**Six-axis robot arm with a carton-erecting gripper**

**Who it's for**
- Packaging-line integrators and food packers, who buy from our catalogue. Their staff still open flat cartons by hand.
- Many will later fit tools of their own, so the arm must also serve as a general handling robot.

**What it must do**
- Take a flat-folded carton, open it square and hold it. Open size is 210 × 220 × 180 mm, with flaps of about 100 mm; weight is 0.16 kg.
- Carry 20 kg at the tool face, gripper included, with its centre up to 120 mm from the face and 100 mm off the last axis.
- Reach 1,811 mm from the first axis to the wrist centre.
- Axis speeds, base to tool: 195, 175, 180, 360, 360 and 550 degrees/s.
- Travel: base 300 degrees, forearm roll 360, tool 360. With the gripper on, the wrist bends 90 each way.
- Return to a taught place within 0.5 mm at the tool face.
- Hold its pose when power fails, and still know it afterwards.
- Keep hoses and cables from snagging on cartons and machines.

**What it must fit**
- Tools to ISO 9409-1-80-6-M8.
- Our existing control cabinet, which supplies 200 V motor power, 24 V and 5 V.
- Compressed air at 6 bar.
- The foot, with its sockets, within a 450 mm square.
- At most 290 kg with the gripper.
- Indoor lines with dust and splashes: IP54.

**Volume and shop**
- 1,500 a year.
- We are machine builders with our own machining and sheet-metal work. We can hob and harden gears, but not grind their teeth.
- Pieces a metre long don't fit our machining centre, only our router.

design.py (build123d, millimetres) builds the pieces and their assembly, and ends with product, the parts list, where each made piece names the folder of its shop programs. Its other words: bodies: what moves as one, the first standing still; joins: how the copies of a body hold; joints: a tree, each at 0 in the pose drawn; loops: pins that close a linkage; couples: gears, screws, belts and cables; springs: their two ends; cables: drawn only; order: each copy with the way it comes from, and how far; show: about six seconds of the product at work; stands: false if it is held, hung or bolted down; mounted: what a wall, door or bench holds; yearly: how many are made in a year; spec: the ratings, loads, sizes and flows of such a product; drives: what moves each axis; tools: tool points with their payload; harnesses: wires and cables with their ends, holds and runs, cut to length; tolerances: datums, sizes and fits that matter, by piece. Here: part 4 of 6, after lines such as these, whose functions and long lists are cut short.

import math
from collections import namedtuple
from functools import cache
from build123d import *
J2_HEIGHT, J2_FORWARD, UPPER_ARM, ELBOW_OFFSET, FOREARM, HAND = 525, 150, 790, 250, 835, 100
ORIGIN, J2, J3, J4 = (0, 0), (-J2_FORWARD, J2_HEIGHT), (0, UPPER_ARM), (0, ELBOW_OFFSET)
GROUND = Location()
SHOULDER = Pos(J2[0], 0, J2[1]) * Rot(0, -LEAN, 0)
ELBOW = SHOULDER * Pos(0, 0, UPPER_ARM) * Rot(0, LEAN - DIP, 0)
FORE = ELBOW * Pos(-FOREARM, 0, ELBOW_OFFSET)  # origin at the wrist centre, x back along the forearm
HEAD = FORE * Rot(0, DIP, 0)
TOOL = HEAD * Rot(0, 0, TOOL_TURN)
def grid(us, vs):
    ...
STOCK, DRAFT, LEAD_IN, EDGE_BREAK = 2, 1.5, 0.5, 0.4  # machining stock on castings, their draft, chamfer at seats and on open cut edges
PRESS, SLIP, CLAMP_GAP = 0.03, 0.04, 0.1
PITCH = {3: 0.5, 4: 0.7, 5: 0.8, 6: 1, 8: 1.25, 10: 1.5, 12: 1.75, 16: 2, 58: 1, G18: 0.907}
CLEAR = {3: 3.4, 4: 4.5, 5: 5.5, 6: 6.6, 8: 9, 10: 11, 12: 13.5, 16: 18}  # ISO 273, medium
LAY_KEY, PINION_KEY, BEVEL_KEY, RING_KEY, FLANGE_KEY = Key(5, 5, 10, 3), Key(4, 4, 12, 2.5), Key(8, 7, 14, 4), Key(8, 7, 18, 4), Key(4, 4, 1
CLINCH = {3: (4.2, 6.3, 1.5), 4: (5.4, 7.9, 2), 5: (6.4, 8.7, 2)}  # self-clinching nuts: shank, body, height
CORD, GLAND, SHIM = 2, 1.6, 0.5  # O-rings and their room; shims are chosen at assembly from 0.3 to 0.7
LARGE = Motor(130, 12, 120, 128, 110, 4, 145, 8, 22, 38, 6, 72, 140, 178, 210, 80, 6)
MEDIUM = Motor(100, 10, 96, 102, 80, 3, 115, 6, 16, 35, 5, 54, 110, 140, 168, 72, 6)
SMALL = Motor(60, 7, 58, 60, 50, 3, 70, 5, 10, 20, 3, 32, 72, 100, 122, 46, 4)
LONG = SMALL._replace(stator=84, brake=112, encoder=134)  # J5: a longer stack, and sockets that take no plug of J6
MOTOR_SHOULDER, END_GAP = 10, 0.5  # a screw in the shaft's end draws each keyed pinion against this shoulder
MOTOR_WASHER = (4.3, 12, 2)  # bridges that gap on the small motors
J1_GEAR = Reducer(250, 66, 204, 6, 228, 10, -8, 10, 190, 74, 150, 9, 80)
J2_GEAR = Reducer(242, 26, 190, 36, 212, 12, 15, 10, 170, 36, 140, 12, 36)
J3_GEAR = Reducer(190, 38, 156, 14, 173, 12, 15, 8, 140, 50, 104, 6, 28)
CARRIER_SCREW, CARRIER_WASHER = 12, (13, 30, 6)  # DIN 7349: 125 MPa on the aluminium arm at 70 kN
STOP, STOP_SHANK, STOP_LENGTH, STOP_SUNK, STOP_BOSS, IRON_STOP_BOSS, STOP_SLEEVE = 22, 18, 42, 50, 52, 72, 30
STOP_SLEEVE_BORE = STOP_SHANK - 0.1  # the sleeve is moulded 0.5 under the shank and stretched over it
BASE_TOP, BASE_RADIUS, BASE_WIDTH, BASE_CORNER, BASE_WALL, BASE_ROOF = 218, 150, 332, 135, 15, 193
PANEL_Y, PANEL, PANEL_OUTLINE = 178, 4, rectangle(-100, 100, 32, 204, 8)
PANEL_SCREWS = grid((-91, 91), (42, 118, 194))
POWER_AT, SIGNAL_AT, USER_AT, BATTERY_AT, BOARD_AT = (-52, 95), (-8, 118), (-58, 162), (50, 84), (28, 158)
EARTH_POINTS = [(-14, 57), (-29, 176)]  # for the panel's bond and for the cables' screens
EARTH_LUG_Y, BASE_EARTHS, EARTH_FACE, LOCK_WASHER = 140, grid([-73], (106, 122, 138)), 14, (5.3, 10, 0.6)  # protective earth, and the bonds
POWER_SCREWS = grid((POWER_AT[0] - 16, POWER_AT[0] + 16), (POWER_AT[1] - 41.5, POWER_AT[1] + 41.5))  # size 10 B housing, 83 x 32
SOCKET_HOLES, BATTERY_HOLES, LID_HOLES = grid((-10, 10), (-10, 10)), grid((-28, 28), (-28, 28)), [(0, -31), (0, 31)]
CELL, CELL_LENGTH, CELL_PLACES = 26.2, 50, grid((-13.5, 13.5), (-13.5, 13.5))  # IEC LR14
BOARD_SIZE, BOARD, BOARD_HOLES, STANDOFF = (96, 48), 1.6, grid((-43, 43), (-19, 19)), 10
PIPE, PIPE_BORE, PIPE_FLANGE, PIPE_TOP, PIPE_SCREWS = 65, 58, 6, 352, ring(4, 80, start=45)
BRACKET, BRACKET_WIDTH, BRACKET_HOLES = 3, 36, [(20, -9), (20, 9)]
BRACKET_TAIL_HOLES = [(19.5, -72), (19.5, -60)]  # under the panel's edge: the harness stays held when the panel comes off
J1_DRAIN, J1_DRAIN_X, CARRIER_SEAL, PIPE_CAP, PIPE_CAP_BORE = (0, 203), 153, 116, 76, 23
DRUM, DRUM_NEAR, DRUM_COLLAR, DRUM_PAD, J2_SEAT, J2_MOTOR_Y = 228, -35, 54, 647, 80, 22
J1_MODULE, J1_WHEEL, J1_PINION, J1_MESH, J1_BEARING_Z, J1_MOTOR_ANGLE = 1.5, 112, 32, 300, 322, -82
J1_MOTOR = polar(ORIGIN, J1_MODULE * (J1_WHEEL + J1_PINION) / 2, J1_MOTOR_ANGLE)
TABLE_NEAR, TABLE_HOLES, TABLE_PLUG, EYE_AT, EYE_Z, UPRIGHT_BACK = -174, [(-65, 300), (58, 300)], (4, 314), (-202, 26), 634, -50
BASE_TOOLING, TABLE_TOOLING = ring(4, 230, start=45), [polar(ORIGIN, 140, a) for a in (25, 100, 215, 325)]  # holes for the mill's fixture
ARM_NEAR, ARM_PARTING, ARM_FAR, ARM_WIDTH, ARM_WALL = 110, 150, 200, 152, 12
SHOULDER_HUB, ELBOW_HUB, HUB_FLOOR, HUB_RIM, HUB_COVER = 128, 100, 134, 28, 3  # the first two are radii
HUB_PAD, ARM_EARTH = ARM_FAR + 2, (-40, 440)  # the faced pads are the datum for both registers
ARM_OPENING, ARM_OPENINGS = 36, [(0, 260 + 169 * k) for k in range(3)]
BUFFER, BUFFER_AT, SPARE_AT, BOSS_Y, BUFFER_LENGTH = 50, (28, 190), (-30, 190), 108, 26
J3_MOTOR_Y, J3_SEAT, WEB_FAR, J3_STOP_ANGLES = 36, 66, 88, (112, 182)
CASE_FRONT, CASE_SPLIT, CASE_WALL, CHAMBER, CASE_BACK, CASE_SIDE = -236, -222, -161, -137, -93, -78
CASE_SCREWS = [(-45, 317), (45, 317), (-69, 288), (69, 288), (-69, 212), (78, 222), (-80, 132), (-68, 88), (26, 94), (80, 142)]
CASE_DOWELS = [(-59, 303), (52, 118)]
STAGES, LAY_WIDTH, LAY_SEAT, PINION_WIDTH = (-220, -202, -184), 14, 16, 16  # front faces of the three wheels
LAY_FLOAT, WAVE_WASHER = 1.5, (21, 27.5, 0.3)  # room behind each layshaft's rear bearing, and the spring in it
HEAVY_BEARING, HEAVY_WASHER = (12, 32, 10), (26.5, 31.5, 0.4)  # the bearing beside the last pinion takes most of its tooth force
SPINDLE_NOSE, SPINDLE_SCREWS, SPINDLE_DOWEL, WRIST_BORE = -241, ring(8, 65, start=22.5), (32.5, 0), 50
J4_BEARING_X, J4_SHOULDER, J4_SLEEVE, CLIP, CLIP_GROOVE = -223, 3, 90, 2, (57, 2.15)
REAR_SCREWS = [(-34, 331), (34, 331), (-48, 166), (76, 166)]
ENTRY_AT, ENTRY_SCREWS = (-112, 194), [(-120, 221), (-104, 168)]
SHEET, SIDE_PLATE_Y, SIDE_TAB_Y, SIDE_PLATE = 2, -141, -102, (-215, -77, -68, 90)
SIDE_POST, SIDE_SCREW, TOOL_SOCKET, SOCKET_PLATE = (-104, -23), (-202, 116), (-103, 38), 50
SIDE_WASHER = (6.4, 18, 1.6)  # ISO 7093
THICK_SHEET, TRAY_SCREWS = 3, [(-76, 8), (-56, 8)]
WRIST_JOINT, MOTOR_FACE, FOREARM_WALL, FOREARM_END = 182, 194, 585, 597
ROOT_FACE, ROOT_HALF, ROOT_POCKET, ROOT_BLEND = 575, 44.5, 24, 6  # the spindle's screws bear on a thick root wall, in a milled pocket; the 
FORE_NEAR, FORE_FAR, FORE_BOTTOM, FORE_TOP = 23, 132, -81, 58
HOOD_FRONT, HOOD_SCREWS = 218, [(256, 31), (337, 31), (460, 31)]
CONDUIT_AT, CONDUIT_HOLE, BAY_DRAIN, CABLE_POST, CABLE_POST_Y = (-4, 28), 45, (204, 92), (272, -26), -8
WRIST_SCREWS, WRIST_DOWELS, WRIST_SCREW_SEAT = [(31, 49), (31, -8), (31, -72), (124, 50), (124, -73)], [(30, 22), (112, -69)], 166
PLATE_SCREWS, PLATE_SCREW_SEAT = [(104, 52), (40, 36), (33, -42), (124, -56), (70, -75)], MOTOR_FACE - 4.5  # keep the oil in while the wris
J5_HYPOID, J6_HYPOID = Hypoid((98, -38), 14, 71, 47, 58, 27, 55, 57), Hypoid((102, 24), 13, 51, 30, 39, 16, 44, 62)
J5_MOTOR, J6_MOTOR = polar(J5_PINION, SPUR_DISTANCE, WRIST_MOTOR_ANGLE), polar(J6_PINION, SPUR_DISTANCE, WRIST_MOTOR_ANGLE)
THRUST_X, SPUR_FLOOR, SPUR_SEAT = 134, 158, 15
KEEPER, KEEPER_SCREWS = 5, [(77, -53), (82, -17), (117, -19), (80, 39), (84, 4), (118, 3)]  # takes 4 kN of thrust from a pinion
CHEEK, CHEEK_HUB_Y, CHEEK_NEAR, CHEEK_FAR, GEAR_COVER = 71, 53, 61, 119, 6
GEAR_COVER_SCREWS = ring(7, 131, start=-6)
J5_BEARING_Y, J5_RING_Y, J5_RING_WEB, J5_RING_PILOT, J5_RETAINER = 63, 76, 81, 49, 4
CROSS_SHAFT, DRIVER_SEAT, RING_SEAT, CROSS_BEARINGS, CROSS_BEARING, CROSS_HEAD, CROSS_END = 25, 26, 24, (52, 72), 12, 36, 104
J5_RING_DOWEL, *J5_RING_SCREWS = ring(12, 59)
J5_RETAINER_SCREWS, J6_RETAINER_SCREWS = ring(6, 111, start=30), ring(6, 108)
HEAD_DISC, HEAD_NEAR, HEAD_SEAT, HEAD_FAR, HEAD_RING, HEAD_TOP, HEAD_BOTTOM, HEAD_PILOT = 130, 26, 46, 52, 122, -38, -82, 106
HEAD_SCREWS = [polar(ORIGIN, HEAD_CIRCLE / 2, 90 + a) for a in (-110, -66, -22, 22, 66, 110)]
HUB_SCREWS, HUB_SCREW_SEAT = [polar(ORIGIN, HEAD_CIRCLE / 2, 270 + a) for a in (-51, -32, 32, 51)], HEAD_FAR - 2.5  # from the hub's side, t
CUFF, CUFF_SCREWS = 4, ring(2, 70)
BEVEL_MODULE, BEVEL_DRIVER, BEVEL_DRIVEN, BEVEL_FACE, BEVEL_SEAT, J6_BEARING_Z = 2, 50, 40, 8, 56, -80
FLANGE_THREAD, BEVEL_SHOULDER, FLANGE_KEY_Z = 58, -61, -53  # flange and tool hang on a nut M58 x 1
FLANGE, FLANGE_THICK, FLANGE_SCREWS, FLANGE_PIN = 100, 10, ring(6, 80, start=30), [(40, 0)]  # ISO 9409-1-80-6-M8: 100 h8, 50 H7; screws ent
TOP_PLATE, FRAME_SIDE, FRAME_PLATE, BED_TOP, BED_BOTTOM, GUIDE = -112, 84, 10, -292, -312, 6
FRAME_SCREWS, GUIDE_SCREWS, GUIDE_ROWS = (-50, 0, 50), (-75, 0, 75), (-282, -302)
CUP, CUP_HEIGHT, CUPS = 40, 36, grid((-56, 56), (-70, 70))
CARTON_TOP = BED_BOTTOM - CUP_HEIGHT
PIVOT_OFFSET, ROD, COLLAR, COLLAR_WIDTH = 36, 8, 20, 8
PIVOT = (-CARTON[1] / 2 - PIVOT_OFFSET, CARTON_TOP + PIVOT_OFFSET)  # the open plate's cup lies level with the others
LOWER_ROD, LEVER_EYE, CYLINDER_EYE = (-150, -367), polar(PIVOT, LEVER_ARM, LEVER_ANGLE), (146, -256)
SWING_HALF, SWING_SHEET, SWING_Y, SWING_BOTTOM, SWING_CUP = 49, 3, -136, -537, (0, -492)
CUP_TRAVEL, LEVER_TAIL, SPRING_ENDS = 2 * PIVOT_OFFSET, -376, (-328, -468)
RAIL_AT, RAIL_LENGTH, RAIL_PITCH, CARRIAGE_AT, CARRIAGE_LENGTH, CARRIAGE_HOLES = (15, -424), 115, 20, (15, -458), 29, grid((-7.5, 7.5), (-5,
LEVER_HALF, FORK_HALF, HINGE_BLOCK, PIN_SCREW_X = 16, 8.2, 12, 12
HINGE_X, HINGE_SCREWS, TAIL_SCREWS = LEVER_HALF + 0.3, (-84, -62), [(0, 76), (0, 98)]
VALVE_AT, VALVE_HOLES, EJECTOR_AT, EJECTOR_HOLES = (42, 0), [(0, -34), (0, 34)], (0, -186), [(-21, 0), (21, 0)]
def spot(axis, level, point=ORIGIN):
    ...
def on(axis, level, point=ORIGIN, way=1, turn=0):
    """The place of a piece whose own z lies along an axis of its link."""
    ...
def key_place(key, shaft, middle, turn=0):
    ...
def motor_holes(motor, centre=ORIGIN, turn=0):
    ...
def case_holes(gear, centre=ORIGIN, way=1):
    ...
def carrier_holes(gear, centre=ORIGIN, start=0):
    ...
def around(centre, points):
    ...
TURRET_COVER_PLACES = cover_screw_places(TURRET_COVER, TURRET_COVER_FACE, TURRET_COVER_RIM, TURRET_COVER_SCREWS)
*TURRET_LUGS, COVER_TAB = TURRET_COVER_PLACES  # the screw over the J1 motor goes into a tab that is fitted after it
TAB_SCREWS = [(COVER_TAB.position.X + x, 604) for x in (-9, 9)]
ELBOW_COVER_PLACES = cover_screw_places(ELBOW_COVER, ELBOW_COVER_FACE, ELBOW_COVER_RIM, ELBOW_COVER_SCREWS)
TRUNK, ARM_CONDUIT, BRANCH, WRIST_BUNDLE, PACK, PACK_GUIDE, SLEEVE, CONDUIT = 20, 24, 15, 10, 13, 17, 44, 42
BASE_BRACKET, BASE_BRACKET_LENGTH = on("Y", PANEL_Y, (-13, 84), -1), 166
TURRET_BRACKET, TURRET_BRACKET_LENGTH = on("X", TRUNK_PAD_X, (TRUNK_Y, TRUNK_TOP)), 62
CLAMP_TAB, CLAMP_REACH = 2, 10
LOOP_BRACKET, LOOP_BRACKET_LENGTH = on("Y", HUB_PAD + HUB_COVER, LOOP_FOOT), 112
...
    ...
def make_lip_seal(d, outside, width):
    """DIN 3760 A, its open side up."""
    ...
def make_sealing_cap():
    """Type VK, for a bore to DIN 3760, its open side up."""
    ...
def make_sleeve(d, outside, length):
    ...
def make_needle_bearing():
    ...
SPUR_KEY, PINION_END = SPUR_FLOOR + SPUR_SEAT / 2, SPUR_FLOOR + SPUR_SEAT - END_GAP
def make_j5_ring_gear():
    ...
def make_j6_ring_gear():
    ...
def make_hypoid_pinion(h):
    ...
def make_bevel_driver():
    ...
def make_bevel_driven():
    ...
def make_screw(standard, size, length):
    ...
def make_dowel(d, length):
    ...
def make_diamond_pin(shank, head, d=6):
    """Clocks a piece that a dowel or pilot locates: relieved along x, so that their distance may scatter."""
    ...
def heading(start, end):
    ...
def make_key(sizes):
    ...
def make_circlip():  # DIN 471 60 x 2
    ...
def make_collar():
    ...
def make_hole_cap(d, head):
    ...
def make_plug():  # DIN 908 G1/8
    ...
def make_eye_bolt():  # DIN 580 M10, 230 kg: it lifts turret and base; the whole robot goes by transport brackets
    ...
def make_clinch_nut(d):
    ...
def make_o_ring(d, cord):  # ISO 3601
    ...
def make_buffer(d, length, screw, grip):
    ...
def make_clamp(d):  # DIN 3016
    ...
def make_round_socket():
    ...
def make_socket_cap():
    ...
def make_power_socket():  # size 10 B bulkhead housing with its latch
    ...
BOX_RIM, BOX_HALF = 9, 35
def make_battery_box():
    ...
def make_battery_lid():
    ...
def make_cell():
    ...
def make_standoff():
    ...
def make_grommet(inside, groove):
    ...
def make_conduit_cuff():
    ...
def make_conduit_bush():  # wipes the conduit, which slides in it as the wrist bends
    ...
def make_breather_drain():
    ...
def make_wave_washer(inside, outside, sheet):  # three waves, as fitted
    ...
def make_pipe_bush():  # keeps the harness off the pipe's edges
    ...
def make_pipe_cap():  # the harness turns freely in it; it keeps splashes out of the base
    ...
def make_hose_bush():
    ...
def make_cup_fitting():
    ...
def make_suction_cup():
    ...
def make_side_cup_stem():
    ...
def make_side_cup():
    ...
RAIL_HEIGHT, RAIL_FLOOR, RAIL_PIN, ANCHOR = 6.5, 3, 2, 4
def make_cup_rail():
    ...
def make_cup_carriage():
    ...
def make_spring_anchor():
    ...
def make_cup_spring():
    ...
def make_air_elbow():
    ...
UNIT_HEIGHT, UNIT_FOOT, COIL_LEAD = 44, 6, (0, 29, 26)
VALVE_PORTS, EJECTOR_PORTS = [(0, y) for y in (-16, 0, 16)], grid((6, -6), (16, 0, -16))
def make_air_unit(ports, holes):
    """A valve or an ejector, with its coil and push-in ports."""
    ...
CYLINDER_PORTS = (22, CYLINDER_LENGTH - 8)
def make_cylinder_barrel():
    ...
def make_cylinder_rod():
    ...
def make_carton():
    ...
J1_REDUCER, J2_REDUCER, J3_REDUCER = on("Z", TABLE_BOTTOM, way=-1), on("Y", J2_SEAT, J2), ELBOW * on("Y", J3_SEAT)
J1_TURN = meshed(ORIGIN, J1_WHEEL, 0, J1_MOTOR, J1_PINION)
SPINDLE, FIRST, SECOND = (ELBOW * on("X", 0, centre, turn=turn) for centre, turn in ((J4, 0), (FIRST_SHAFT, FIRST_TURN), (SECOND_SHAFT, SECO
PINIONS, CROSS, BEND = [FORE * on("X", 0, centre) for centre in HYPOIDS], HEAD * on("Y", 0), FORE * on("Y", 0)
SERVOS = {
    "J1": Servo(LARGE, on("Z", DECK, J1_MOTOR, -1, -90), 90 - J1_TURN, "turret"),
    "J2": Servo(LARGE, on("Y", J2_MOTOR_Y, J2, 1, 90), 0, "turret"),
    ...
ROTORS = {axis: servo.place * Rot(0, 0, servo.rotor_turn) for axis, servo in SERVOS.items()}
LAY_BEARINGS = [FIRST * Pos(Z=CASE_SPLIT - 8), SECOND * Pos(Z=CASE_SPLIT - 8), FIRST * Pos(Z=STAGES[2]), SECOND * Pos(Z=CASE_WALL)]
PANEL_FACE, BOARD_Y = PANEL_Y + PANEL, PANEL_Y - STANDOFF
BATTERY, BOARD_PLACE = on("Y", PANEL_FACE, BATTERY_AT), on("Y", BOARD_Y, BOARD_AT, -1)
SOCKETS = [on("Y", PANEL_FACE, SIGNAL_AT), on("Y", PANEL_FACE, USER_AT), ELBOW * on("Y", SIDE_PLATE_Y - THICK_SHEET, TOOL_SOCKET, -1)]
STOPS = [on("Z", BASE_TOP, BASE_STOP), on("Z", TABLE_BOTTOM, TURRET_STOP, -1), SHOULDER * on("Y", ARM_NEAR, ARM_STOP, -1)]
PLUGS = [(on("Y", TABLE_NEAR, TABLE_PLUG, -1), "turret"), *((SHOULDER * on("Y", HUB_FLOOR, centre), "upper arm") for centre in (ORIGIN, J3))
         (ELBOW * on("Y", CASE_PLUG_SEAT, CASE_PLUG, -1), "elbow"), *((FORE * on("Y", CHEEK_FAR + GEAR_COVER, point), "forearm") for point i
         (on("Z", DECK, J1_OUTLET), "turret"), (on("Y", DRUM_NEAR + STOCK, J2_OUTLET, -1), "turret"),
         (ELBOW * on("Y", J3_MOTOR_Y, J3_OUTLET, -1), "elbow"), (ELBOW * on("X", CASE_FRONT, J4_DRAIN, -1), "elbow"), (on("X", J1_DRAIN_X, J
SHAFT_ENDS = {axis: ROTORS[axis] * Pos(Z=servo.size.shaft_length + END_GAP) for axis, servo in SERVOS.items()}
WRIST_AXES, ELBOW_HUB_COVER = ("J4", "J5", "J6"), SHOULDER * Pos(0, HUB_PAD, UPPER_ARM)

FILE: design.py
SHEETS = [("Connector panel-1", GROUND, PANEL_THREADS), ("Base bracket-1", BASE_BRACKET, BASE_BRACKET_THREADS), ("Turret bracket-1", TURRET_BRACKET, TURRET_BRACKET_THREADS),
          ("Cover tab-1", COVER_TAB, COVER_TAB_THREADS), ("Loop bracket-1", SHOULDER * LOOP_BRACKET, LOOP_BRACKET_THREADS),
          ("Elbow hub cover-1", ELBOW_HUB_COVER, HUB_COVER_THREADS), ("Side plate-1", ELBOW, SIDE_PLATE_THREADS), ("Swing plate-1", TOOL, SWING_PLATE_THREADS)]
NUTS = {size: [(frame * on(cut.axis, cut.floor, point, math.copysign(1, cut.floor - cut.top)), sheet) for sheet, frame, cuts in SHEETS for cut in cuts if cut.d == shank for point in cut.points]
        for size, (shank, _, _) in CLINCH.items()}
CUP_PLACES, SIDE_CUP = [TOOL * on("Z", BED_BOTTOM, point) for point in CUPS], TOOL * on("Y", CUP_SEAT, SWING_CUP, -1)
EARTHS = [*((on("Y", PANEL_Y, point, -1), "base") for point in EARTH_POINTS), *((on("Y", EARTH_LUG_Y, point), "base") for point in BASE_EARTHS), (SHOULDER * on("Y", ARM_FAR - STOCK, ARM_EARTH), "upper arm")]
SIDE_WASHERS = [ELBOW * on("Y", level, point, -1) for level, point in ((SIDE_PLATE_Y, SIDE_POST), (SIDE_TAB_Y - SHEET, SIDE_SCREW))]
CYLINDER_REACH = math.dist(CYLINDER_EYE, LEVER_EYE)
CYLINDER = TOOL * Location(Plane((0, *CYLINDER_EYE), x_dir=(1, 0, 0), z_dir=Vector(0, *LEVER_EYE) - Vector(0, *CYLINDER_EYE)))
AIR_ELBOWS = [*(TOOL * on("Z", BED_TOP, point, turn=turn) for point, turn in zip(CUPS, (100, -100, 140, -140))), TOOL * on("Y", HOLDER_FACE, SWING_CUP, -1, 108),
              CYLINDER * on("Y", 13.5, (0, CYLINDER_PORTS[0]), turn=-60), CYLINDER * on("Y", 13.5, (0, CYLINDER_PORTS[1]), turn=-60)]
VALVE, EJECTOR = TOOL * on("Z", BED_TOP, VALVE_AT), TOOL * on("X", FRAME_SIDE - FRAME_PLATE, EJECTOR_AT, -1, 180)
COLLARS = [TOOL * on("X", way * SWING_HALF, point, -way, 180) for point in (PIVOT, LOWER_ROD) for way in (-1, 1)]
RAIL, CARRIAGE = (TOOL * on("Y", SWING_Y, point, -1) for point in (RAIL_AT, CARRIAGE_AT))
SPRING = TOOL * Pos(0, HOLDER_FACE - 5, SPRING_ENDS[1] - ANCHOR / 2)
ARM_SCREWS = carrier_holes(J2_GEAR) + carrier_holes(J3_GEAR, J3)

Screws = namedtuple("Screws", "body size length places standard")  # body: one for all, or one for each


def bolted(body, size, length, frame, axis, level, points, way, standard="ISO4762"):
    """Screws whose heads bear at a level and look that way along the axis."""
    return Screws(body, size, length, [frame * on(axis, level, point, way) for point in points], standard)


def clamp_screws(body):
    places = [clamp_place(c) * Pos(Z=CLAMP_TAB) for clamps in CLAMPS.values() for c in clamps if clamp_body(c) == body]
    return Screws(body, 5, 8 if body == "elbow" else 10, places, "ISO4762")


def clamp_body(clamp):
    if clamp.frame is GROUND:
        return "base" if clamp_place(clamp).position.Z < BASE_TOP else "turret"
    return "upper arm" if clamp.frame is SHOULDER else "elbow" if clamp.frame is ELBOW else "forearm"


def both(first, second):
    return first._replace(places=first.places + second.places)


SCREWS = {
    "J1 carrier screw": bolted("base", 12, 35, GROUND, "Z", BASE_ROOF, J1_CARRIER_HOLES, -1),
    "Pipe screw": bolted("base", 6, 20, GROUND, "Z", BASE_ROOF - PIPE_FLANGE, PIPE_SCREWS, -1),
    "Panel screw": bolted("base", 6, 12, GROUND, "Y", PANEL_FACE, PANEL_SCREWS, 1),
    "Power socket screw": bolted("base", 4, 10, GROUND, "Y", PANEL_FACE + 4, POWER_SCREWS, 1),
    "Panel socket screw": bolted("base", 3, 6, GROUND, "Y", PANEL_FACE + 2, [*around(SIGNAL_AT, SOCKET_HOLES), *around(USER_AT, SOCKET_HOLES)], 1),
    "Battery box screw": bolted("base", 4, 10, BATTERY, "Z", 4, BATTERY_HOLES, 1),
    "Battery lid screw": bolted("base", 4, 12, BATTERY, "Z", BOX_RIM + 4, LID_HOLES, 1),
    "Standoff screw": bolted("base", 3, 8, GROUND, "Y", PANEL_FACE, around(BOARD_AT, BOARD_HOLES), 1),
    "Board screw": bolted("base", 3, 6, BOARD_PLACE, "Z", BOARD, BOARD_HOLES, 1),
    "Earth screw": Screws([body for _, body in EARTHS], 5, 8, [place * Pos(Z=LOCK_WASHER[2]) for place, _ in EARTHS], "ISO4762"),
    "Base bracket screw": bolted("base", 5, 10, BASE_BRACKET, "Z", 0, BRACKET_TAIL_HOLES, -1),
    "J1 pinion screw": bolted("J1 rotor", LARGE.end, 16, SHAFT_ENDS["J1"], "Z", 3, [ORIGIN], 1),
    "Input gear screw": Screws(["J2 rotor", "J3 rotor"], LARGE.end, 30, [SHAFT_ENDS[axis] * Pos(Z=INPUT_NOSE - END_GAP) for axis in ("J2", "J3")], "ISO4762"),
    "Motor pinion screw": Screws([f"{axis} rotor" for axis in WRIST_AXES], SMALL.end, 10, [SHAFT_ENDS[axis] * Pos(Z=MOTOR_WASHER[2]) for axis in WRIST_AXES], "ISO4762"),
    "Spur gear screw": Screws(["J5 pinion", "J6 pinion"], 5, 12, [place * Pos(Z=SPUR_FLOOR + SPUR_SEAT + 3) for place in PINIONS], "ISO4762"),
    "J1 case screw": bolted("turret", 10, 70, J1_REDUCER, "Z", case_screw_seat(J1_GEAR), case_holes(J1_GEAR), 1),
    "J1 motor screw": bolted("turret", 8, 25, SERVOS["J1"].place, "Z", -LARGE.flange, motor_holes(LARGE), -1),
    "J2 case screw": bolted("turret", 10, 30, J2_REDUCER, "Z", case_screw_seat(J2_GEAR), case_holes(J2_GEAR), 1),
    "J2 motor screw": bolted("turret", 8, 25, SERVOS["J2"].place, "Z", -LARGE.flange, motor_holes(LARGE), -1),
    "Turret bracket screw": bolted("turret", 5, 10, TURRET_BRACKET, "Z", BRACKET, BRACKET_HOLES, 1),
    "Cover tab screw": bolted("turret", 5, 10, GROUND, "Y", DRUM_NEAR - SHEET, TAB_SCREWS, -1),
    "Turret cover screw": Screws("turret", 5, 10, TURRET_COVER_PLACES, "ISO7380"),
    "J2 carrier screw": bolted("upper arm", 12, 40, SHOULDER, "Y", HUB_FLOOR + CARRIER_WASHER[2], carrier_holes(J2_GEAR), 1),
    "J3 carrier screw": bolted("upper arm", 12, 40, SHOULDER, "Y", HUB_FLOOR + CARRIER_WASHER[2], carrier_holes(J3_GEAR, J3), 1),
    "Hub cover screw": bolted("upper arm", 5, 12, SHOULDER, "Y", HUB_PAD + HUB_COVER, hub_screws(ORIGIN, SHOULDER_HUB) + hub_screws(J3, ELBOW_HUB), 1, "ISO7380"),
    "Loop bracket screw": bolted("upper arm", 5, 10, SHOULDER * LOOP_BRACKET, "Z", BRACKET, BRACKET_HOLES, 1),
    "J2 buffer screw": bolted("upper arm", 16, 30, SHOULDER, "Y", BOSS_Y - 6, [BUFFER_AT], -1),
    "J3 case screw": bolted("elbow", 8, 40, J3_REDUCER, "Z", case_screw_seat(J3_GEAR), case_holes(J3_GEAR), 1),
    "J3 motor screw": bolted("elbow", 6, 20, SERVOS["J3"].place, "Z", -MEDIUM.flange, motor_holes(MEDIUM), -1),
    "J4 motor screw": bolted("elbow", 5, 16, SERVOS["J4"].place, "Z", -SMALL.flange, motor_holes(SMALL), -1),
    "Gear case screw": bolted("elbow", 6, 20, ELBOW, "X", CASE_SCREW_SEAT, CASE_SCREWS, -1),
    "Rear plate screw": bolted("elbow", 5, 10, ELBOW, "X", CASE_BACK + SHEET, REAR_SCREWS, 1, "ISO7380"),
    "Entry plate screw": bolted("elbow", 5, 10, ELBOW, "Y", CASE_SIDE - SHEET, ENTRY_SCREWS, -1, "ISO7380"),
    "Elbow cover screw": Screws("elbow", 5, 10, [ELBOW * place for place in ELBOW_COVER_PLACES], "ISO7380"),
    "Case blanking screw": bolted("elbow", 6, 10, ELBOW, "Y", CASE_SIDE - 3, CASE_HOLES[1:], -1, "ISO7380"),
    "Side plate screw": Screws("elbow", 6, 16, [place * Pos(Z=SIDE_WASHER[2]) for place in SIDE_WASHERS], "ISO4762"),
    "Socket plate screw": bolted("elbow", 4, 8, ELBOW, "Y", SIDE_PLATE_Y - THICK_SHEET, SOCKET_PLATE_SCREWS, -1, "ISO7380"),
    "Tool socket screw": bolted("elbow", 3, 6, SOCKETS[2], "Z", 2, SOCKET_HOLES, 1),
    "Tray screw": bolted("elbow", 4, 8, ELBOW, "X", SIDE_PLATE[0] - THICK_SHEET, TRAY_SCREWS, -1, "ISO7380"),
    "Spindle screw": bolted("forearm", 6, 30, FORE, "X", ROOT_FACE, SPINDLE_SCREWS, -1),
    "Wrist screw": bolted("forearm", 6, 40, FORE, "X", WRIST_SCREW_SEAT, WRIST_SCREWS, -1),
    "Wrist motor screw": bolted("forearm", 5, 16, FORE, "X", MOTOR_FACE + SMALL.flange, motor_holes(SMALL, J5_MOTOR) + motor_holes(SMALL, J6_MOTOR), 1),
    "Motor plate screw": bolted("forearm", 4, 16, FORE, "X", PLATE_SCREW_SEAT, PLATE_SCREWS, 1),
    "Keeper screw": bolted("forearm", 4, 16, FORE, "X", SPUR_FLOOR + KEEPER, KEEPER_SCREWS, 1),
    "J5 retainer screw": bolted("forearm", 5, 12, FORE, "Y", J5_RING_Y + J5_RETAINER, J5_RETAINER_SCREWS, 1, "ISO7380"),
    "Gear cover screw": bolted("forearm", 4, 12, FORE, "Y", CHEEK_FAR + GEAR_COVER, GEAR_COVER_SCREWS, 1),
    "Forearm cover screw": both(*(bolted("forearm", 5, 10, FORE, "Z", level + way * SHEET, HOOD_SCREWS, way, "ISO7380") for level, way in ((FORE_TOP, 1), (FORE_BOTTOM, -1)))),
    "Ring gear screw": bolted("wrist head", 5, 12, CROSS, "Z", J5_RING_WEB, J5_RING_SCREWS, 1),
    "Head screw": bolted("wrist head", 5, 20, HEAD, "Y", HEAD_SCREW_SEAT, HEAD_SCREWS, -1),
    "Hub screw": bolted("wrist head", 5, 12, HEAD, "Y", HUB_SCREW_SEAT, HUB_SCREWS, 1, "ISO7380"),
    "Cuff screw": bolted("wrist head", 3, 10, HEAD, "Z", HEAD_ROOF + CUFF, CUFF_SCREWS, 1),
    "Head blanking screw": bolted("wrist head", 4, 8, HEAD, "Z", HEAD_TOP, HEAD_TOP_HOLES, 1),
    "J6 retainer screw": bolted("wrist head", 4, 12, HEAD, "Z", RETAINER_SCREW_SEAT, J6_RETAINER_SCREWS, -1),
    "Cross shaft screw": bolted("J6 cross shaft", 8, 20, CROSS, "Z", CROSS_END + END_WASHER, [ORIGIN], 1),
    "Flange screw": bolted("flange", 8, 20, TOOL, "Z", TOP_PLATE, FLANGE_SCREWS, -1),

    "Frame screw": bolted("flange", 5, 16, TOOL, "Z", -HAND - 6, FRAME_TOP_SCREWS, 1),
    "Guide screw": both(*(bolted("flange", 5, 16, TOOL, "X", way * (FRAME_SIDE + GUIDE), grid(GUIDE_SCREWS, GUIDE_ROWS), way) for way in (-1, 1))),
    "Block screw": bolted("flange", 6, 30, TOOL, "Z", BED_BOTTOM, [*HINGE_HOLES, *TAIL_SCREWS], -1),
    "Valve screw": both(*(bolted("flange", 4, 12, unit, "Z", UNIT_FOOT, holes, 1) for unit, holes in ((VALVE, VALVE_HOLES), (EJECTOR, EJECTOR_HOLES)))),
    "Collar screw": Screws("swing plate", 4, 6, [place * on("X", COLLAR / 2, (0, COLLAR_WIDTH / 2)) for place in COLLARS] + [TOOL * on("Y", LOWER_ROD[0] - COLLAR / 2, (0, LOWER_ROD[1]), -1)], "ISO4026"),
    "Pin screw": Screws(["flange", "swing plate"], 4, 6, [TOOL * place for place in PIN_SCREWS], "ISO4026"),
    "Rod screw": both(*(bolted("swing plate", 4, 10, TOOL, "X", way * (SWING_HALF + SWING_SHEET), [PIVOT, LOWER_ROD], way, "ISO7380") for way in (-1, 1))),
    "Rail screw": bolted("swing plate", 3, 8, RAIL, "Z", RAIL_FLOOR, RAIL_SCREWS, 1),
    "Holder screw": bolted("cup slide", 3, 8, TOOL, "Y", HOLDER_SCREW_SEAT, HOLDER_SCREWS, -1),
    "Base clamp screw": clamp_screws("base"),
    "Turret clamp screw": clamp_screws("turret"),
    "Arm clamp screw": clamp_screws("upper arm"),
    "Elbow clamp screw": clamp_screws("elbow"),
    "Forearm clamp screw": clamp_screws("forearm"),
}
# Bearings: name as sold, sizes, and for each copy its place, housing and shaft
Bearing = namedtuple("Bearing", "bought sizes grams fitted")
BEARINGS = {
    "Centre gear bearing": Bearing("thin section bearing 80 x 100 x 10, radial, 15 kN", (80, 100, 10), 150, [(Pos(Z=J1_BEARING_Z), "Turret-1", "J1 centre gear-1")]),
    "J4 front bearing": Bearing("angular contact ball bearing 71916, 25 degrees, 80 x 110 x 16, static 32 kN", (80, 110, 16), 370, [(SPINDLE * Pos(Z=J4_BEARING_X), "Gear case cover-1", "J4 spindle-1")]),
    "J4 rear bearing": Bearing("angular contact ball bearing 71912, 25 degrees, 60 x 85 x 13, static 19 kN", (60, 85, 13), 190, [(SPINDLE * Pos(Z=CASE_WALL), "Elbow housing-1", "J4 spindle-1")]),
    "Layshaft bearing": Bearing("BEARING 6001", (12, 28, 8), 22, list(zip(LAY_BEARINGS[:3], ["Gear case cover-1"] * 2 + ["Elbow housing-1"], ["First layshaft-1", "Second layshaft-1", "First layshaft-1"]))),
    "Last pinion bearing": Bearing("BEARING 6201", HEAVY_BEARING, 37, [(LAY_BEARINGS[3], "Elbow housing-1", "Second layshaft-1")]),
    "Pinion bearing": Bearing("angular contact ball bearing 7203 B, 17 x 40 x 12, dynamic 11 kN, matched back to back", (17, 40, 12), 65,
                              [(place * Pos(Z=x), "Wrist cheek-1", f"{axis} hypoid pinion-1") for place, axis in zip(PINIONS, ("J5", "J6")) for x in (THRUST_X, THRUST_X + 12)]),
    "J5 bearing": Bearing("crossed roller bearing 70 x 100 x 13, static 27.7 kN", (70, 100, 13), 350, [(BEND * Pos(Z=J5_BEARING_Y), "Wrist cheek-1", "J5 hub-1")]),
    "Cross shaft bearing": Bearing("taper roller bearing 32905, 25 x 42 x 12, static 21 kN", (CROSS_SHAFT, 42, CROSS_BEARING), 64,
                                   [(CROSS * Pos(Z=y), "J5 hub-1", "Cross shaft-1") for y in CROSS_BEARINGS]),
    "J6 bearing": Bearing("crossed roller bearing 60 x 90 x 13, static 24.3 kN", (60, 90, 13), 300, [(HEAD * Pos(Z=J6_BEARING_Z), "Wrist head-1", "Tool flange-1")]),
}
SEALS = {  # sizes, place and housing
    "J1 pipe seal": ((PIPE, 85, 10), on("Z", J1_BEARING_Z + 22, way=-1), "Turret-1"),
    "J4 front seal": ((J4_SLEEVE, 110, 12), SPINDLE * Pos(Z=CASE_FRONT), "Gear case cover-1"),
    "J4 rear seal": ((60, 85, 8), SPINDLE * on("Z", CHAMBER, way=-1), "Elbow housing-1"),
    "J5 seal": ((80, 100, 7), BEND * Pos(Z=CHEEK_HUB_Y), "Wrist cheek-1"),
    "J6 outer seal": ((70, 80, 6), HEAD * Pos(Z=RETAINER_FACE), "J6 retainer-1"),
    "J6 inner seal": ((55, 63, 5), HEAD * on("Z", HEAD_TOP + 2, way=-1), "Wrist head-1"),
}
O_RINGS = {  # bore and cord, and for each copy its place and body
    **{f"{name} motor O-ring": ((m.pilot - 2 * CORD, CORD), [(servo.place * Pos(Z=m.pilot_height + GLAND / 2), servo.body) for servo in SERVOS.values() if servo.size.pilot == m.pilot])
       for name, m in (("Large", LARGE), ("Medium", MEDIUM), ("Small", SMALL))},
    "Carrier O-ring": ((CARRIER_SEAL, CORD), [(Pos(Z=J1_FACE - GLAND / 2), "base")]),
    "Pipe O-ring": ((PIPE + 0.5, CORD), [(Pos(Z=BASE_ROOF + GLAND), "base")]),
    "Hub O-ring": ((20, CORD), [(SHOULDER * on("Y", ARM_SEAT + GLAND / 2, centre), "upper arm") for centre in (ORIGIN, J3)]),
    "Retainer O-ring": ((89.5, 1.5), [(HEAD * Pos(Z=HEAD_BOTTOM + 0.9), "wrist head")]),
}
# The flat joints of the oil baths (both gear covers, motor plate, wrist head) are closed with liquid gasket, which isn't drawn


def o_rings(name):
    sizes, fitted = O_RINGS[name]
    return [place * make_o_ring(*sizes) for place, _ in fitted]


def screws(name):
    row = SCREWS[name]
    return [place * make_screw(row.standard, row.size, row.length) for place in row.places]


def rings(name, make):
    return [place * make(*BEARINGS[name].sizes) for place, _, _ in BEARINGS[name].fitted]


def lip_seal(name):
    return SEALS[name][1] * make_lip_seal(*SEALS[name][0])


def clamps(name):
    return [clamp_place(clamp) * make_clamp(clamp.d) for clamp in CLAMPS[name]]


if __name__ == "__main__":
    assembly = Compound(children=[
        GROUND * make_base(),  # Base-1
        GROUND * make_connector_panel(),  # Connector panel-1
        BOARD_PLACE * make_junction_board(),  # Junction board-1
        BASE_BRACKET * make_base_bracket(),  # Base bracket-1
        Pos(Z=BASE_ROOF) * make_cable_pipe(),  # Cable pipe-1
        *[on("Z", level, way=way) * make_pipe_bush() for level, way in ((BASE_ROOF - PIPE_FLANGE, -1), (PIPE_TOP, 1))],  # Pipe bush
        on("Y", PANEL_FACE, POWER_AT) * make_power_socket(),  # Power socket-1
        *[place * make_round_socket() for place in SOCKETS],  # Round socket
        BATTERY * make_battery_box(),  # Battery box-1
        BATTERY * Pos(Z=BOX_RIM) * make_battery_lid(),  # Battery lid-1
        *[BATTERY * on("Z", BOX_RIM - CELL_LENGTH * (way > 0), point, way) * make_cell() for point, way in zip(CELL_PLACES, (1, -1, -1, 1))],  # Cell
        *[BOARD_PLACE * on("Z", 0, point, -1) * make_standoff() for point in BOARD_HOLES],  # Standoff
        *[place * make_stop_pin() for place in STOPS],  # Stop pin
        *[place * Pos(Z=STOP_LENGTH - STOP_SLEEVE - 1) * make_sleeve(STOP_SLEEVE_BORE, STOP_SLEEVE, STOP_SLEEVE) for place in STOPS[::2]],  # Stop sleeve
        *[on("Z", BASE_TOP, point) * make_hole_cap(CLEAR[6], 10) for point in BASE_TOOLING],  # Base cap
        *[SHOULDER * on("Y", ARM_FAR, point) * make_hole_cap(CLEAR[6], 10) for point in ARM_OPENINGS],  # Tooling cap
        GROUND * make_pipe_cap(),  # Pipe cap-1
        *[place * make_sleeve(*LOCK_WASHER) for place, _ in EARTHS],  # Earth lock washer
        J1_REDUCER * make_reducer_case(J1_GEAR),  # J1 reducer case-1
        J1_REDUCER * Rot(0, 0, J1_CARRIER_TURN) * make_reducer_carrier(J1_GEAR),  # J1 reducer carrier-1
        J1_REDUCER * make_reducer_o_ring(J1_GEAR),  # J1 O-ring-1
        Pos(Z=J1_MESH) * make_centre_gear(),  # J1 centre gear-1
        on("Z", J1_MESH, J1_MOTOR, turn=J1_TURN) * make_j1_pinion(),  # J1 pinion-1
        SHAFT_ENDS["J1"] * make_sleeve(6.4, 28, 3),  # Pinion washer-1
        GROUND * make_turret(),  # Turret-1
        GROUND * make_turret_cover(),  # Turret cover-1
        TURRET_BRACKET * make_turret_bracket(),  # Turret bracket-1
        COVER_TAB * make_cover_tab(),  # Cover tab-1
        on("Z", EYE_Z, EYE_AT, turn=-12) * make_eye_bolt(),  # Lifting eye-1
        J2_REDUCER * make_reducer_case(J2_GEAR),  # J2 reducer case-1
        SHOULDER * on("Y", J2_SEAT) * make_reducer_carrier(J2_GEAR),  # J2 reducer carrier-1
        J2_REDUCER * make_reducer_o_ring(J2_GEAR),  # J2 O-ring-1
        ROTORS["J2"] * make_input_gear(J2_GEAR, LARGE),  # J2 input gear-1
        SHOULDER * make_upper_arm(),  # Upper arm-1
        *[SHOULDER * on("Y", HUB_FLOOR, point) * make_sleeve(*CARRIER_WASHER) for point in ARM_SCREWS],  # Carrier washer
        SHOULDER * Pos(0, HUB_PAD, 0) * make_shoulder_hub_cover(),  # Shoulder hub cover-1
        ELBOW_HUB_COVER * make_elbow_hub_cover(),  # Elbow hub cover-1
        SHOULDER * LOOP_BRACKET * make_loop_bracket(),  # Loop bracket-1
        SHOULDER * on("Y", BOSS_Y, BUFFER_AT, -1) * make_buffer(BUFFER, BUFFER_LENGTH, 16, 6),  # J2 buffer-1
        *[SHOULDER * on("Y", ARM_NEAR, point, -1) * make_hole_cap(ARM_OPENING, ARM_OPENING + 3) for point in ARM_OPENINGS],  # Arm cap
        SHOULDER * on("Y", BOSS_Y + 2, SPARE_AT, -1) * make_hole_cap(16, 14),  # Thread cap-1
        J3_REDUCER * make_reducer_case(J3_GEAR),  # J3 reducer case-1
        SHOULDER * on("Y", J3_SEAT, J3) * make_reducer_carrier(J3_GEAR),  # J3 reducer carrier-1
        J3_REDUCER * make_reducer_o_ring(J3_GEAR),  # J3 O-ring-1
        ROTORS["J3"] * make_input_gear(J3_GEAR, MEDIUM),  # J3 input gear-1
        ELBOW * make_elbow_housing(),  # Elbow housing-1
        ELBOW * make_gear_case_cover(),  # Gear case cover-1
        ELBOW * on("X", CASE_SPLIT - 6, CASE_DOWELS[0]) * make_dowel(6, 16),  # Case dowel-1
        ELBOW * on("X", CASE_SPLIT, CASE_DOWELS[1], -1, -heading(*CASE_DOWELS)) * make_diamond_pin(10, 6),  # Case diamond pin-1
        SPINDLE * make_j4_spindle(),  # J4 spindle-1
        SPINDLE * make_seal_sleeve(),  # Seal sleeve-1
        SPINDLE * Pos(Z=SLEEVE_FRONT - SHIM) * make_sleeve(80.1, J4_SLEEVE, SHIM),  # Preload shim-1
        SPINDLE * Pos(Z=CASE_WALL + 13) * make_circlip(),  # Spindle circlip-1
        SPINDLE * on("Z", SPINDLE_NOSE, SPINDLE_DOWEL, -1) * make_diamond_pin(9, 7),  # Spindle dowel-1
        FIRST * make_first_layshaft(),  # First layshaft-1
        SECOND * make_second_layshaft(),  # Second layshaft-1
        LAY_BEARINGS[2] * Pos(Z=8) * make_wave_washer(*WAVE_WASHER),  # Layshaft wave washer-1
        LAY_BEARINGS[3] * Pos(Z=HEAVY_BEARING[2]) * make_wave_washer(*HEAVY_WASHER),  # Last pinion wave washer-1
        *[shaft * Pos(Z=x) * make_layshaft_gear() for shaft, x in zip((FIRST, SECOND), STAGES)],  # Layshaft gear
        *[shaft * key_place(LAY_KEY, LAY_SEAT, x + LAY_WIDTH / 2) * make_key(LAY_KEY) for shaft, x in zip((FIRST, SECOND), STAGES)],  # Shaft key
        *[CROSS * key_place(*CROSS_KEYS["Bevel key"], turn) * make_key(BEVEL_KEY) for turn in (0, 180)],  # Bevel key
        *[CROSS * key_place(*CROSS_KEYS["Ring gear key"], turn) * make_key(RING_KEY) for turn in (0, 180)],  # Ring gear key
        ROTORS["J4"] * Pos(Z=MOTOR_SHOULDER) * make_motor_pinion(),  # Motor pinion-1
        *[ROTORS[axis] * Pos(Z=MOTOR_SHOULDER) * make_wrist_motor_pinion() for axis in WRIST_AXES[1:]],  # Wrist motor pinion
        *[SHAFT_ENDS[axis] * make_sleeve(*MOTOR_WASHER) for axis in WRIST_AXES],  # Motor washer
        ELBOW * make_elbow_cover(),  # Elbow cover-1
        ELBOW * make_side_plate(),  # Side plate-1
        ELBOW * make_cable_tray(),  # Cable tray-1
        ELBOW * on("Y", J3_MOTOR_Y, SIDE_POST, -1) * make_side_post(),  # Side post-1
        ELBOW * on("Y", SIDE_PLATE_Y, TOOL_SOCKET, -1) * make_socket_plate(),  # Socket plate-1
        SOCKETS[2] * make_socket_cap(),  # Socket cap-1
        ELBOW * Pos(X=CASE_BACK) * make_rear_plate(),  # Rear plate-1
        ELBOW * Pos(Y=CASE_SIDE) * make_entry_plate(),  # Entry plate-1
        ELBOW * on("Y", CASE_SIDE, ENTRY_AT, -1) * make_grommet(WRIST_BUNDLE, 26),  # Grommet-1
        ELBOW * on("X", CASE_BACK, J4) * make_grommet(PACK_GUIDE, WRIST_BORE),  # Hose grommet-1
        FORE * make_forearm(),  # Forearm-1
        FORE * make_forearm_cover(),  # Forearm cover-1
        FORE * make_forearm_gasket(),  # Forearm gasket-1
        FORE * on("X", HOOD_FRONT, CONDUIT_AT) * make_conduit_bush(),  # Conduit bush-1
        FORE * on("Z", FORE_BOTTOM, BAY_DRAIN, -1) * make_breather_drain(),  # Breather drain-1
        FORE * make_motor_plate(),  # Motor plate-1
        FORE * on("X", WRIST_JOINT - 8, WRIST_DOWELS[0]) * make_dowel(6, 28),  # Wrist dowel-1
        FORE * on("X", WRIST_JOINT, WRIST_DOWELS[1], 1, heading(*WRIST_DOWELS)) * make_diamond_pin(8, 20),  # Wrist diamond pin-1
        FORE * make_wrist_cheek(),  # Wrist cheek-1
        FORE * make_wrist_gear_cover(),  # Wrist gear cover-1
        FORE * Pos(X=SPUR_FLOOR) * make_bearing_keeper(),  # Bearing keeper-1
        PINIONS[0] * make_hypoid_pinion(J5_HYPOID),  # J5 hypoid pinion-1
        PINIONS[1] * make_hypoid_pinion(J6_HYPOID),  # J6 hypoid pinion-1
        *[place * Pos(Z=h.needle) * make_needle_bearing() for place, h in zip(PINIONS, (J5_HYPOID, J6_HYPOID))],  # Needle bearing
        *[place * Pos(Z=THRUST_X - SHIM) * make_sleeve(33, 39.8, SHIM) for place in PINIONS],  # Thrust bearing shim
        *[place * Pos(Z=SPUR_FLOOR) * make_wrist_spur_gear() for place in PINIONS],  # Wrist spur gear
        *[place * key_place(PINION_KEY, 12, SPUR_KEY) * make_key(PINION_KEY) for place in PINIONS],  # Pinion key
        *[place * Pos(Z=SPUR_FLOOR + SPUR_SEAT) * make_sleeve(5.3, 18, 3) for place in PINIONS],  # Spur gear washer
        CROSS * make_j5_hub(),  # J5 hub-1
        CROSS * Pos(Z=J5_BEARING_Y - SHIM) * make_sleeve(70.1, 78, SHIM),  # J5 inner shim-1
        BEND * Pos(Z=J5_BEARING_Y - SHIM) * make_sleeve(92, 99.8, SHIM),  # J5 outer shim-1
        BEND * Pos(Z=J5_RING_Y) * make_j5_retainer(),  # J5 retainer-1
        CROSS * make_j5_ring_gear(),  # J5 ring gear-1
        CROSS * make_j6_ring_gear(),  # J6 ring gear-1
        CROSS * make_cross_shaft(),  # Cross shaft-1
        CROSS * Pos(Z=J5_RING_Y) * make_ring_gear_shim(),  # Ring gear shim-1
        CROSS * on("Z", J5_RING_Y, J5_RING_DOWEL) * make_diamond_pin(7, 5, 5),  # Ring gear dowel-1
        CROSS * Pos(Z=CROSS_BEARINGS[0] + CROSS_BEARING) * make_sleeve(CROSS_SHAFT + 0.1, 30, CROSS_BEARINGS[1] - CROSS_BEARINGS[0] - CROSS_BEARING),  # Bearing spacer-1
        *[CROSS * Pos(Z=y) * make_sleeve(CROSS_SHAFT + 0.1, 35, SHIM) for y in (CROSS_BEARINGS[0] - SHIM, HUB_NOSE)],  # Backlash shim
        CROSS * Pos(Z=CROSS_END) * make_sleeve(8.4, 34, END_WASHER),  # End washer-1
        CROSS * make_bevel_driver(),  # Bevel driver-1
        HEAD * on("Z", 0, way=-1) * make_bevel_driven(),  # Bevel gear-1
        HEAD * make_wrist_head(),  # Wrist head-1
        CROSS * Pos(Z=HEAD_NEAR) * make_sealing_cap(),  # Sealing cap-1
        HEAD * make_j6_retainer(),  # J6 retainer-1
        HEAD * Pos(Z=HEAD_ROOF) * make_conduit_cuff(),  # Conduit cuff-1
        TOOL * make_tool_flange(),  # Tool flange-1
        TOOL * on("Z", -HAND - 8, FLANGE_PIN[0]) * make_dowel(8, 16),  # Flange dowel-1
        TOOL * make_flange_nut(),  # Flange nut-1
        TOOL * key_place(FLANGE_KEY, BEVEL_SEAT, FLANGE_KEY_Z) * make_key(FLANGE_KEY),  # Flange key-1
        TOOL * make_top_plate(),  # Top plate-1
        TOOL * make_hose_bush(),  # Hose bush-1
        *[TOOL * Pos(X=x) * make_frame_side() for x in (-FRAME_SIDE, FRAME_SIDE - FRAME_PLATE)],  # Frame side
        *[TOOL * Pos(X=x) * make_carton_guide() for x in (-FRAME_SIDE - GUIDE, FRAME_SIDE)],  # Carton guide
        TOOL * make_cup_plate(),  # Cup plate-1
        *[TOOL * Pos(X=x) * make_hinge_block() for x in (-HINGE_X - HINGE_BLOCK, HINGE_X)],  # Hinge block
        *[TOOL * on("X", x, PIVOT) * make_sleeve(ROD + SLIP, ROD + 2, HINGE_BLOCK) for x in (-HINGE_X - HINGE_BLOCK, HINGE_X)],  # Hinge bush
        TOOL * make_cylinder_bracket(),  # Cylinder bracket-1
        TOOL * make_swing_plate(),  # Swing plate-1
        TOOL * make_swing_lever(),  # Swing lever-1
        *[TOOL * on("X", 0, point) * make_swing_rod() for point in (PIVOT, LOWER_ROD)],  # Swing rod
        *[place * make_collar() for place in COLLARS],  # Rod collar
        TOOL * make_cup_holder(),  # Cup holder-1
        RAIL * make_cup_rail(),  # Cup rail-1
        CARRIAGE * make_cup_carriage(),  # Cup carriage-1
        SPRING * make_cup_spring(),  # Cup spring-1
        *[TOOL * on("Y", HOLDER_FACE, (0, z), -1) * make_spring_anchor() for z in SPRING_ENDS],  # Spring anchor
        *[place * make_cup_fitting() for place in CUP_PLACES],  # Cup fitting
        *[place * make_suction_cup() for place in CUP_PLACES],  # Suction cup
        SIDE_CUP * make_side_cup_stem(),  # Side cup fitting-1
        SIDE_CUP * make_side_cup(),  # Side suction cup-1
        *[place * make_air_elbow() for place in AIR_ELBOWS],  # Air elbow
        CYLINDER * make_cylinder_barrel(),  # Cylinder barrel-1
        CYLINDER * Pos(Z=CYLINDER_REACH) * make_cylinder_rod(),  # Cylinder rod-1
        *[TOOL * on("X", -LEVER_HALF, point) * make_dowel(ROD, 2 * LEVER_HALF) for point in (CYLINDER_EYE, LEVER_EYE)],  # Cylinder pin
        VALVE * make_air_unit(VALVE_PORTS, VALVE_HOLES),  # Valve-1
        EJECTOR * make_air_unit(EJECTOR_PORTS, EJECTOR_HOLES),  # Ejector-1
        TOOL * Pos(Z=CARTON_TOP) * make_carton(),  # Carton-1
        *[place * make_plug() for place, _ in PLUGS],  # Lubricant plug
        SERVOS["J1"].place * make_stator(LARGE),  # J1 stator-1
        ROTORS["J1"] * make_rotor(LARGE),  # J1 rotor-1
        SERVOS["J1"].place * make_brake(LARGE),  # J1 brake-1
        SERVOS["J1"].place * make_encoder(LARGE),  # J1 encoder-1

        SERVOS["J2"].place * make_stator(LARGE),  # J2 stator-1
        ROTORS["J2"] * make_rotor(LARGE),  # J2 rotor-1
        SERVOS["J2"].place * make_brake(LARGE),  # J2 brake-1
        SERVOS["J2"].place * make_encoder(LARGE),  # J2 encoder-1
        SERVOS["J3"].place * make_stator(MEDIUM),  # J3 stator-1
        ROTORS["J3"] * make_rotor(MEDIUM),  # J3 rotor-1
        SERVOS["J3"].place * make_brake(MEDIUM),  # J3 brake-1
        SERVOS["J3"].place * make_encoder(MEDIUM),  # J3 encoder-1
        SERVOS["J4"].place * make_stator(SMALL),  # J4 stator-1
        ROTORS["J4"] * make_rotor(SMALL),  # J4 rotor-1
        SERVOS["J4"].place * make_brake(SMALL),  # J4 brake-1
        SERVOS["J4"].place * make_encoder(SMALL),  # J4 encoder-1
        SERVOS["J5"].place * make_stator(LONG),  # J5 stator-1
        ROTORS["J5"] * make_rotor(LONG),  # J5 rotor-1
        SERVOS["J5"].place * make_brake(LONG),  # J5 brake-1
        SERVOS["J5"].place * make_encoder(LONG),  # J5 encoder-1
        SERVOS["J6"].place * make_stator(SMALL),  # J6 stator-1
        ROTORS["J6"] * make_rotor(SMALL),  # J6 rotor-1
        SERVOS["J6"].place * make_brake(SMALL),  # J6 brake-1
        SERVOS["J6"].place * make_encoder(SMALL, SERVOS["J6"].rear),  # J6 encoder-1
        *rings("Centre gear bearing", make_outer_ring),  # Centre gear bearing outer ring
        *rings("Centre gear bearing", make_inner_ring),  # Centre gear bearing inner ring
        *rings("J4 front bearing", make_outer_ring),  # J4 front bearing outer ring
        *rings("J4 front bearing", make_inner_ring),  # J4 front bearing inner ring
        *rings("J4 rear bearing", make_outer_ring),  # J4 rear bearing outer ring
        *rings("J4 rear bearing", make_inner_ring),  # J4 rear bearing inner ring
        *rings("Layshaft bearing", make_outer_ring),  # Layshaft bearing outer ring
        *rings("Layshaft bearing", make_inner_ring),  # Layshaft bearing inner ring
        *rings("Last pinion bearing", make_outer_ring),  # Last pinion bearing outer ring
        *rings("Last pinion bearing", make_inner_ring),  # Last pinion bearing inner ring
        *rings("Pinion bearing", make_outer_ring),  # Pinion bearing outer ring
        *rings("Pinion bearing", make_inner_ring),  # Pinion bearing inner ring
        *rings("J5 bearing", make_outer_ring),  # J5 bearing outer ring
        *rings("J5 bearing", make_inner_ring),  # J5 bearing inner ring
        *rings("Cross shaft bearing", make_outer_ring),  # Cross shaft bearing outer ring
        *rings("Cross shaft bearing", make_inner_ring),  # Cross shaft bearing inner ring
        *rings("J6 bearing", make_outer_ring),  # J6 bearing outer ring
        *rings("J6 bearing", make_inner_ring),  # J6 bearing inner ring
        lip_seal("J1 pipe seal"),  # J1 pipe seal-1
        lip_seal("J4 front seal"),  # J4 front seal-1
        lip_seal("J4 rear seal"),  # J4 rear seal-1
        lip_seal("J5 seal"),  # J5 seal-1
        lip_seal("J6 outer seal"),  # J6 outer seal-1
        lip_seal("J6 inner seal"),  # J6 inner seal-1
        *o_rings("Large motor O-ring"),  # Large motor O-ring
        *o_rings("Medium motor O-ring"),  # Medium motor O-ring
        *o_rings("Small motor O-ring"),  # Small motor O-ring
        *o_rings("Carrier O-ring"),  # Carrier O-ring
        *o_rings("Pipe O-ring"),  # Pipe O-ring
        *o_rings("Hub O-ring"),  # Hub O-ring
        *o_rings("Retainer O-ring"),  # Retainer O-ring
        *[place * make_clinch_nut(3) for place, _ in NUTS[3]],  # M3 clinch nut
        *[place * make_clinch_nut(4) for place, _ in NUTS[4]],  # M4 clinch nut
        *[place * make_clinch_nut(5) for place, _ in NUTS[5]],  # M5 clinch nut
        *clamps("Trunk clamp"),  # Trunk clamp
        *clamps("Arm clamp"),  # Arm clamp
        *clamps("Loop clamp"),  # Loop clamp
        *clamps("Wrist cable clamp"),  # Wrist cable clamp
        *clamps("Hose clamp"),  # Hose clamp
        *screws("J1 carrier screw"),  # J1 carrier screw, thread lock
        *screws("Pipe screw"),  # Pipe screw, thread lock
        *screws("Panel screw"),  # Panel screw, thread lock
        *screws("Power socket screw"),  # Power socket screw, thread lock
        *screws("Panel socket screw"),  # Panel socket screw, thread lock
        *screws("Battery box screw"),  # Battery box screw, nylon patch
        *screws("Battery lid screw"),  # Battery lid screw
        *screws("Standoff screw"),  # Standoff screw, thread lock
        *screws("Board screw"),  # Board screw, thread lock
        *screws("Earth screw"),  # Earth screw
        *screws("Base bracket screw"),  # Base bracket screw, thread lock
        *screws("J1 pinion screw"),  # J1 pinion screw, thread lock
        *screws("Input gear screw"),  # Input gear screw, thread lock
        *screws("Motor pinion screw"),  # Motor pinion screw, thread lock
        *screws("Spur gear screw"),  # Spur gear screw, thread lock
        *screws("Pin screw"),  # Pin screw, thread lock
        *screws("J1 case screw"),  # J1 case screw, thread lock
        *screws("J1 motor screw"),  # J1 motor screw, thread lock
        *screws("J2 case screw"),  # J2 case screw, thread lock
        *screws("J2 motor screw"),  # J2 motor screw, thread lock
        *screws("Turret bracket screw"),  # Turret bracket screw, thread lock
        *screws("Cover tab screw"),  # Cover tab screw, thread lock
        *screws("Turret cover screw"),  # Turret cover screw, nylon patch
        *screws("J2 carrier screw"),  # J2 carrier screw, thread lock
        *screws("J3 carrier screw"),  # J3 carrier screw, thread lock
        *screws("Hub cover screw"),  # Hub cover screw, thread lock
        *screws("Loop bracket screw"),  # Loop bracket screw, thread lock
        *screws("J2 buffer screw"),  # J2 buffer screw, thread lock
        *screws("J3 case screw"),  # J3 case screw, thread lock
        *screws("J3 motor screw"),  # J3 motor screw, thread lock
        *screws("J4 motor screw"),  # J4 motor screw, thread lock
        *screws("Gear case screw"),  # Gear case screw, thread lock
        *screws("Rear plate screw"),  # Rear plate screw, thread lock
        *screws("Entry plate screw"),  # Entry plate screw, thread lock
        *screws("Elbow cover screw"),  # Elbow cover screw, nylon patch
        *screws("Case blanking screw"),  # Case blanking screw, thread lock
        *screws("Side plate screw"),  # Side plate screw, thread lock
        *[place * make_sleeve(*SIDE_WASHER) for place in SIDE_WASHERS],  # Side plate washer
        *screws("Socket plate screw"),  # Socket plate screw, thread lock
        *screws("Tool socket screw"),  # Tool socket screw, thread lock
        *screws("Tray screw"),  # Tray screw, thread lock
        *screws("Spindle screw"),  # Spindle screw, thread lock
        *screws("Wrist screw"),  # Wrist screw, thread lock
        *screws("Wrist motor screw"),  # Wrist motor screw, thread lock
        *screws("Motor plate screw"),  # Motor plate screw, thread lock
        *screws("Keeper screw"),  # Keeper screw, thread lock
        *screws("J5 retainer screw"),  # J5 retainer screw, thread lock
        *screws("Gear cover screw"),  # Gear cover screw, thread lock
        *screws("Forearm cover screw"),  # Forearm cover screw, thread lock
        *screws("Ring gear screw"),  # Ring gear screw, thread lock
        *screws("Head screw"),  # Head screw, thread lock
        *screws("Hub screw"),  # Hub screw, thread lock
        *screws("Cuff screw"),  # Cuff screw, thread lock
        *screws("Head blanking screw"),  # Head blanking screw, thread lock
        *screws("J6 retainer screw"),  # J6 retainer screw, thread lock
        *screws("Cross shaft screw"),  # Cross shaft screw, thread lock
        *screws("Flange screw"),  # Flange screw, thread lock
        *screws("Frame screw"),  # Frame screw, thread lock
        *screws("Guide screw"),  # Guide screw, thread lock
        *screws("Block screw"),  # Block screw, thread lock
        *screws("Valve screw"),  # Valve screw, thread lock
        *screws("Rod screw"),  # Rod screw, thread lock
        *screws("Collar screw"),  # Collar screw, thread lock
        *screws("Rail screw"),  # Rail screw, thread lock
        *screws("Holder screw"),  # Holder screw, thread lock
        *screws("Base clamp screw"),  # Base clamp screw, thread lock
        *screws("Turret clamp screw"),  # Turret clamp screw, thread lock
        *screws("Arm clamp screw"),  # Arm clamp screw, thread lock
        *screws("Elbow clamp screw"),  # Elbow clamp screw, thread lock
        *screws("Forearm clamp screw"),  # Forearm clamp screw, thread lock
    ])


# ---------------------------------------------------------------- product
def at(place, *point):
    return [round(v, 3) for v in (place * Pos(*(point or (0, 0, 0)))).position]


def toward(place, *way):
    return [round(v, 6) for v in (place * Pos(*(way or (0, 0, 1)))).position - place.position]


def copies(name, *numbers):
    return [f"{name}-{k}" for k in numbers]


def one(*names):
    return [f"{name}-1" for name in names]


def made(material, finish, *names):
    return {name: {"folder": name.lower().replace(" ", "_"), "material": material, "finish": finish} for name in names}


def bought(name, material, finish, grams, **more):
    return {"bought": name, "material": material, "finish": finish, "grams": grams, **more}


def thread(male, d, start, end, points=(ORIGIN,), axis="Z"):
    return [{"male": male, "d": d, "pitch": PITCH[d], "from": list(spot(axis, start, p)), "to": list(spot(axis, end, p))} for p in points]


def locked(name):
    """Cap screws are class 12.9. Thread lock also seals the threads that end in oil; it would crack ABS."""
    if name in ("Earth screw", "Battery lid screw"):
        return name
    return f"{name}, nylon patch" if name in ("Turret cover screw", "Elbow cover screw", "Battery box screw") else f"{name}, thread lock"


YELLOW, GREY, BLACK, ALUMINIUM = "#f0dc0c paint", "#556064 paint", "#17181a paint", "#d5d9dc anodised aluminium"
PINION_THREAD = thread(False, 5, PINION_END, PINION_END - END_THREAD)
CUP_GUIDE = f"profile rail and carriage miniature 9, standard, {RAIL_LENGTH} long, with stopper pins, 1.86 kN"
SIDE_CUP_NAME = "flat suction cup 40 mm, silicone, long stem G1/8 male, 55 N"
PIECES = {
    **made("cast iron", GREY, "Base"),
    **made("cast iron", YELLOW, "Turret"),
    **made("aluminium A356", YELLOW, "Upper arm", "Elbow housing", "Gear case cover", "Forearm", "Wrist cheek", "Wrist head"),
    **made("ABS", "#f0dc0c plastic", "Turret cover", "Elbow cover"),
    **made("aluminium 6061-T6", YELLOW, "Motor plate", "Wrist gear cover"),
    **made("aluminium 5052-H32", YELLOW, "Forearm cover"),
    **made("steel DC01", YELLOW, "Side plate", "Cable tray", "Shoulder hub cover", "Elbow hub cover"),
    **made("steel DC01", "#33383d paint", "Connector panel", "Rear plate", "Entry plate"),
    **made("steel DC01", "zinc steel", "Base bracket", "Turret bracket", "Loop bracket", "Cover tab", "Socket plate"),
    **made("spring steel", "steel", "Ring gear shim"),
    **made("case-hardening steel 16MnCr5", "steel", "J1 pinion", "J4 spindle", "First layshaft", "Second layshaft", "Layshaft gear", "Motor pinion", "Wrist motor pinion", "Wrist spur gear", "Seal sleeve"),
    **made("steel C45", "blackened steel", "Cable pipe", "J5 hub", "Cross shaft", "Tool flange", "Flange nut", "J6 retainer", "J5 retainer", "Bearing keeper", "Stop pin"),
    **made("aluminium 6061-T6", ALUMINIUM, "Top plate", "Frame side", "Carton guide", "Cup plate", "Hinge block", "Cylinder bracket", "Swing lever", "Cup holder"),
    **made("aluminium 5052-H32", "aluminium", "Swing plate"),
    **made("stainless steel 303", "stainless steel", "Swing rod"),
    **made("FR4", "green", "Junction board"),
    "Power socket": bought("heavy-duty bulkhead connector, size 10 B, modular, 8 crimp contacts of 16 A, 34 of 10 A and a leading PE contact, 250 V", "aluminium", "grey paint", 220),
    "Round socket": bought("round flange socket, 17 crimp contacts, IP67", "zinc", BLACK, 30),
    "Socket cap": bought("dust cap for a round socket, 20 mm", "LDPE", "#1678e0 plastic", 2, flexible=True),
    "Battery box": bought("panel battery holder for 4 C cells, with lid and leads", "ABS", "black plastic", 70, threads=thread(False, 4, BOX_RIM, 0, LID_HOLES)),
    "Battery lid": bought("lid with contact springs for the panel battery holder", "ABS", "black plastic", 22),
    "Cell": bought("alkaline cell LR14, 1.5 V", "steel", "#2a2f36 paint", 68),
    "Standoff": bought("hexagon standoff M3 x 10, tapped through", "brass", "nickel", 2, threads=thread(False, 3, STANDOFF, 0)),
    "Side post": bought("hexagon spacer 13 x 175, M8 stud, M6 tapped", "steel", "zinc steel", 200, threads=thread(True, 8, 0, -14) + thread(False, 6, POST_LENGTH, POST_LENGTH - 14)),
    "Side plate washer": bought("large washer 6.4 x 18 x 1.6", "steel", "zinc steel", 2.8),
    "Stop sleeve": bought("polyurethane buffer sleeve 17.5 x 30 x 30, 90 Shore A", "polyurethane", "black rubber", 16),
    "Carrier washer": bought("heavy washer DIN 7349 13 x 30 x 6, hardened", "steel", "blackened steel", 27),
    "Spindle circlip": bought("shaft circlip DIN 471 60 x 2, groove 57 x 2.15", "spring steel", "blackened steel", 13, flexible=True),
    "Pipe cap": bought(f"split domed cable grommet {PIPE_CAP_BORE} x {PIPE_CAP}", "rubber", "black rubber", 45),
    **{name: bought("push-in hole plug 6.6", "LDPE", "black plastic", 0.2, flexible=True) for name in ("Base cap", "Tooling cap")},
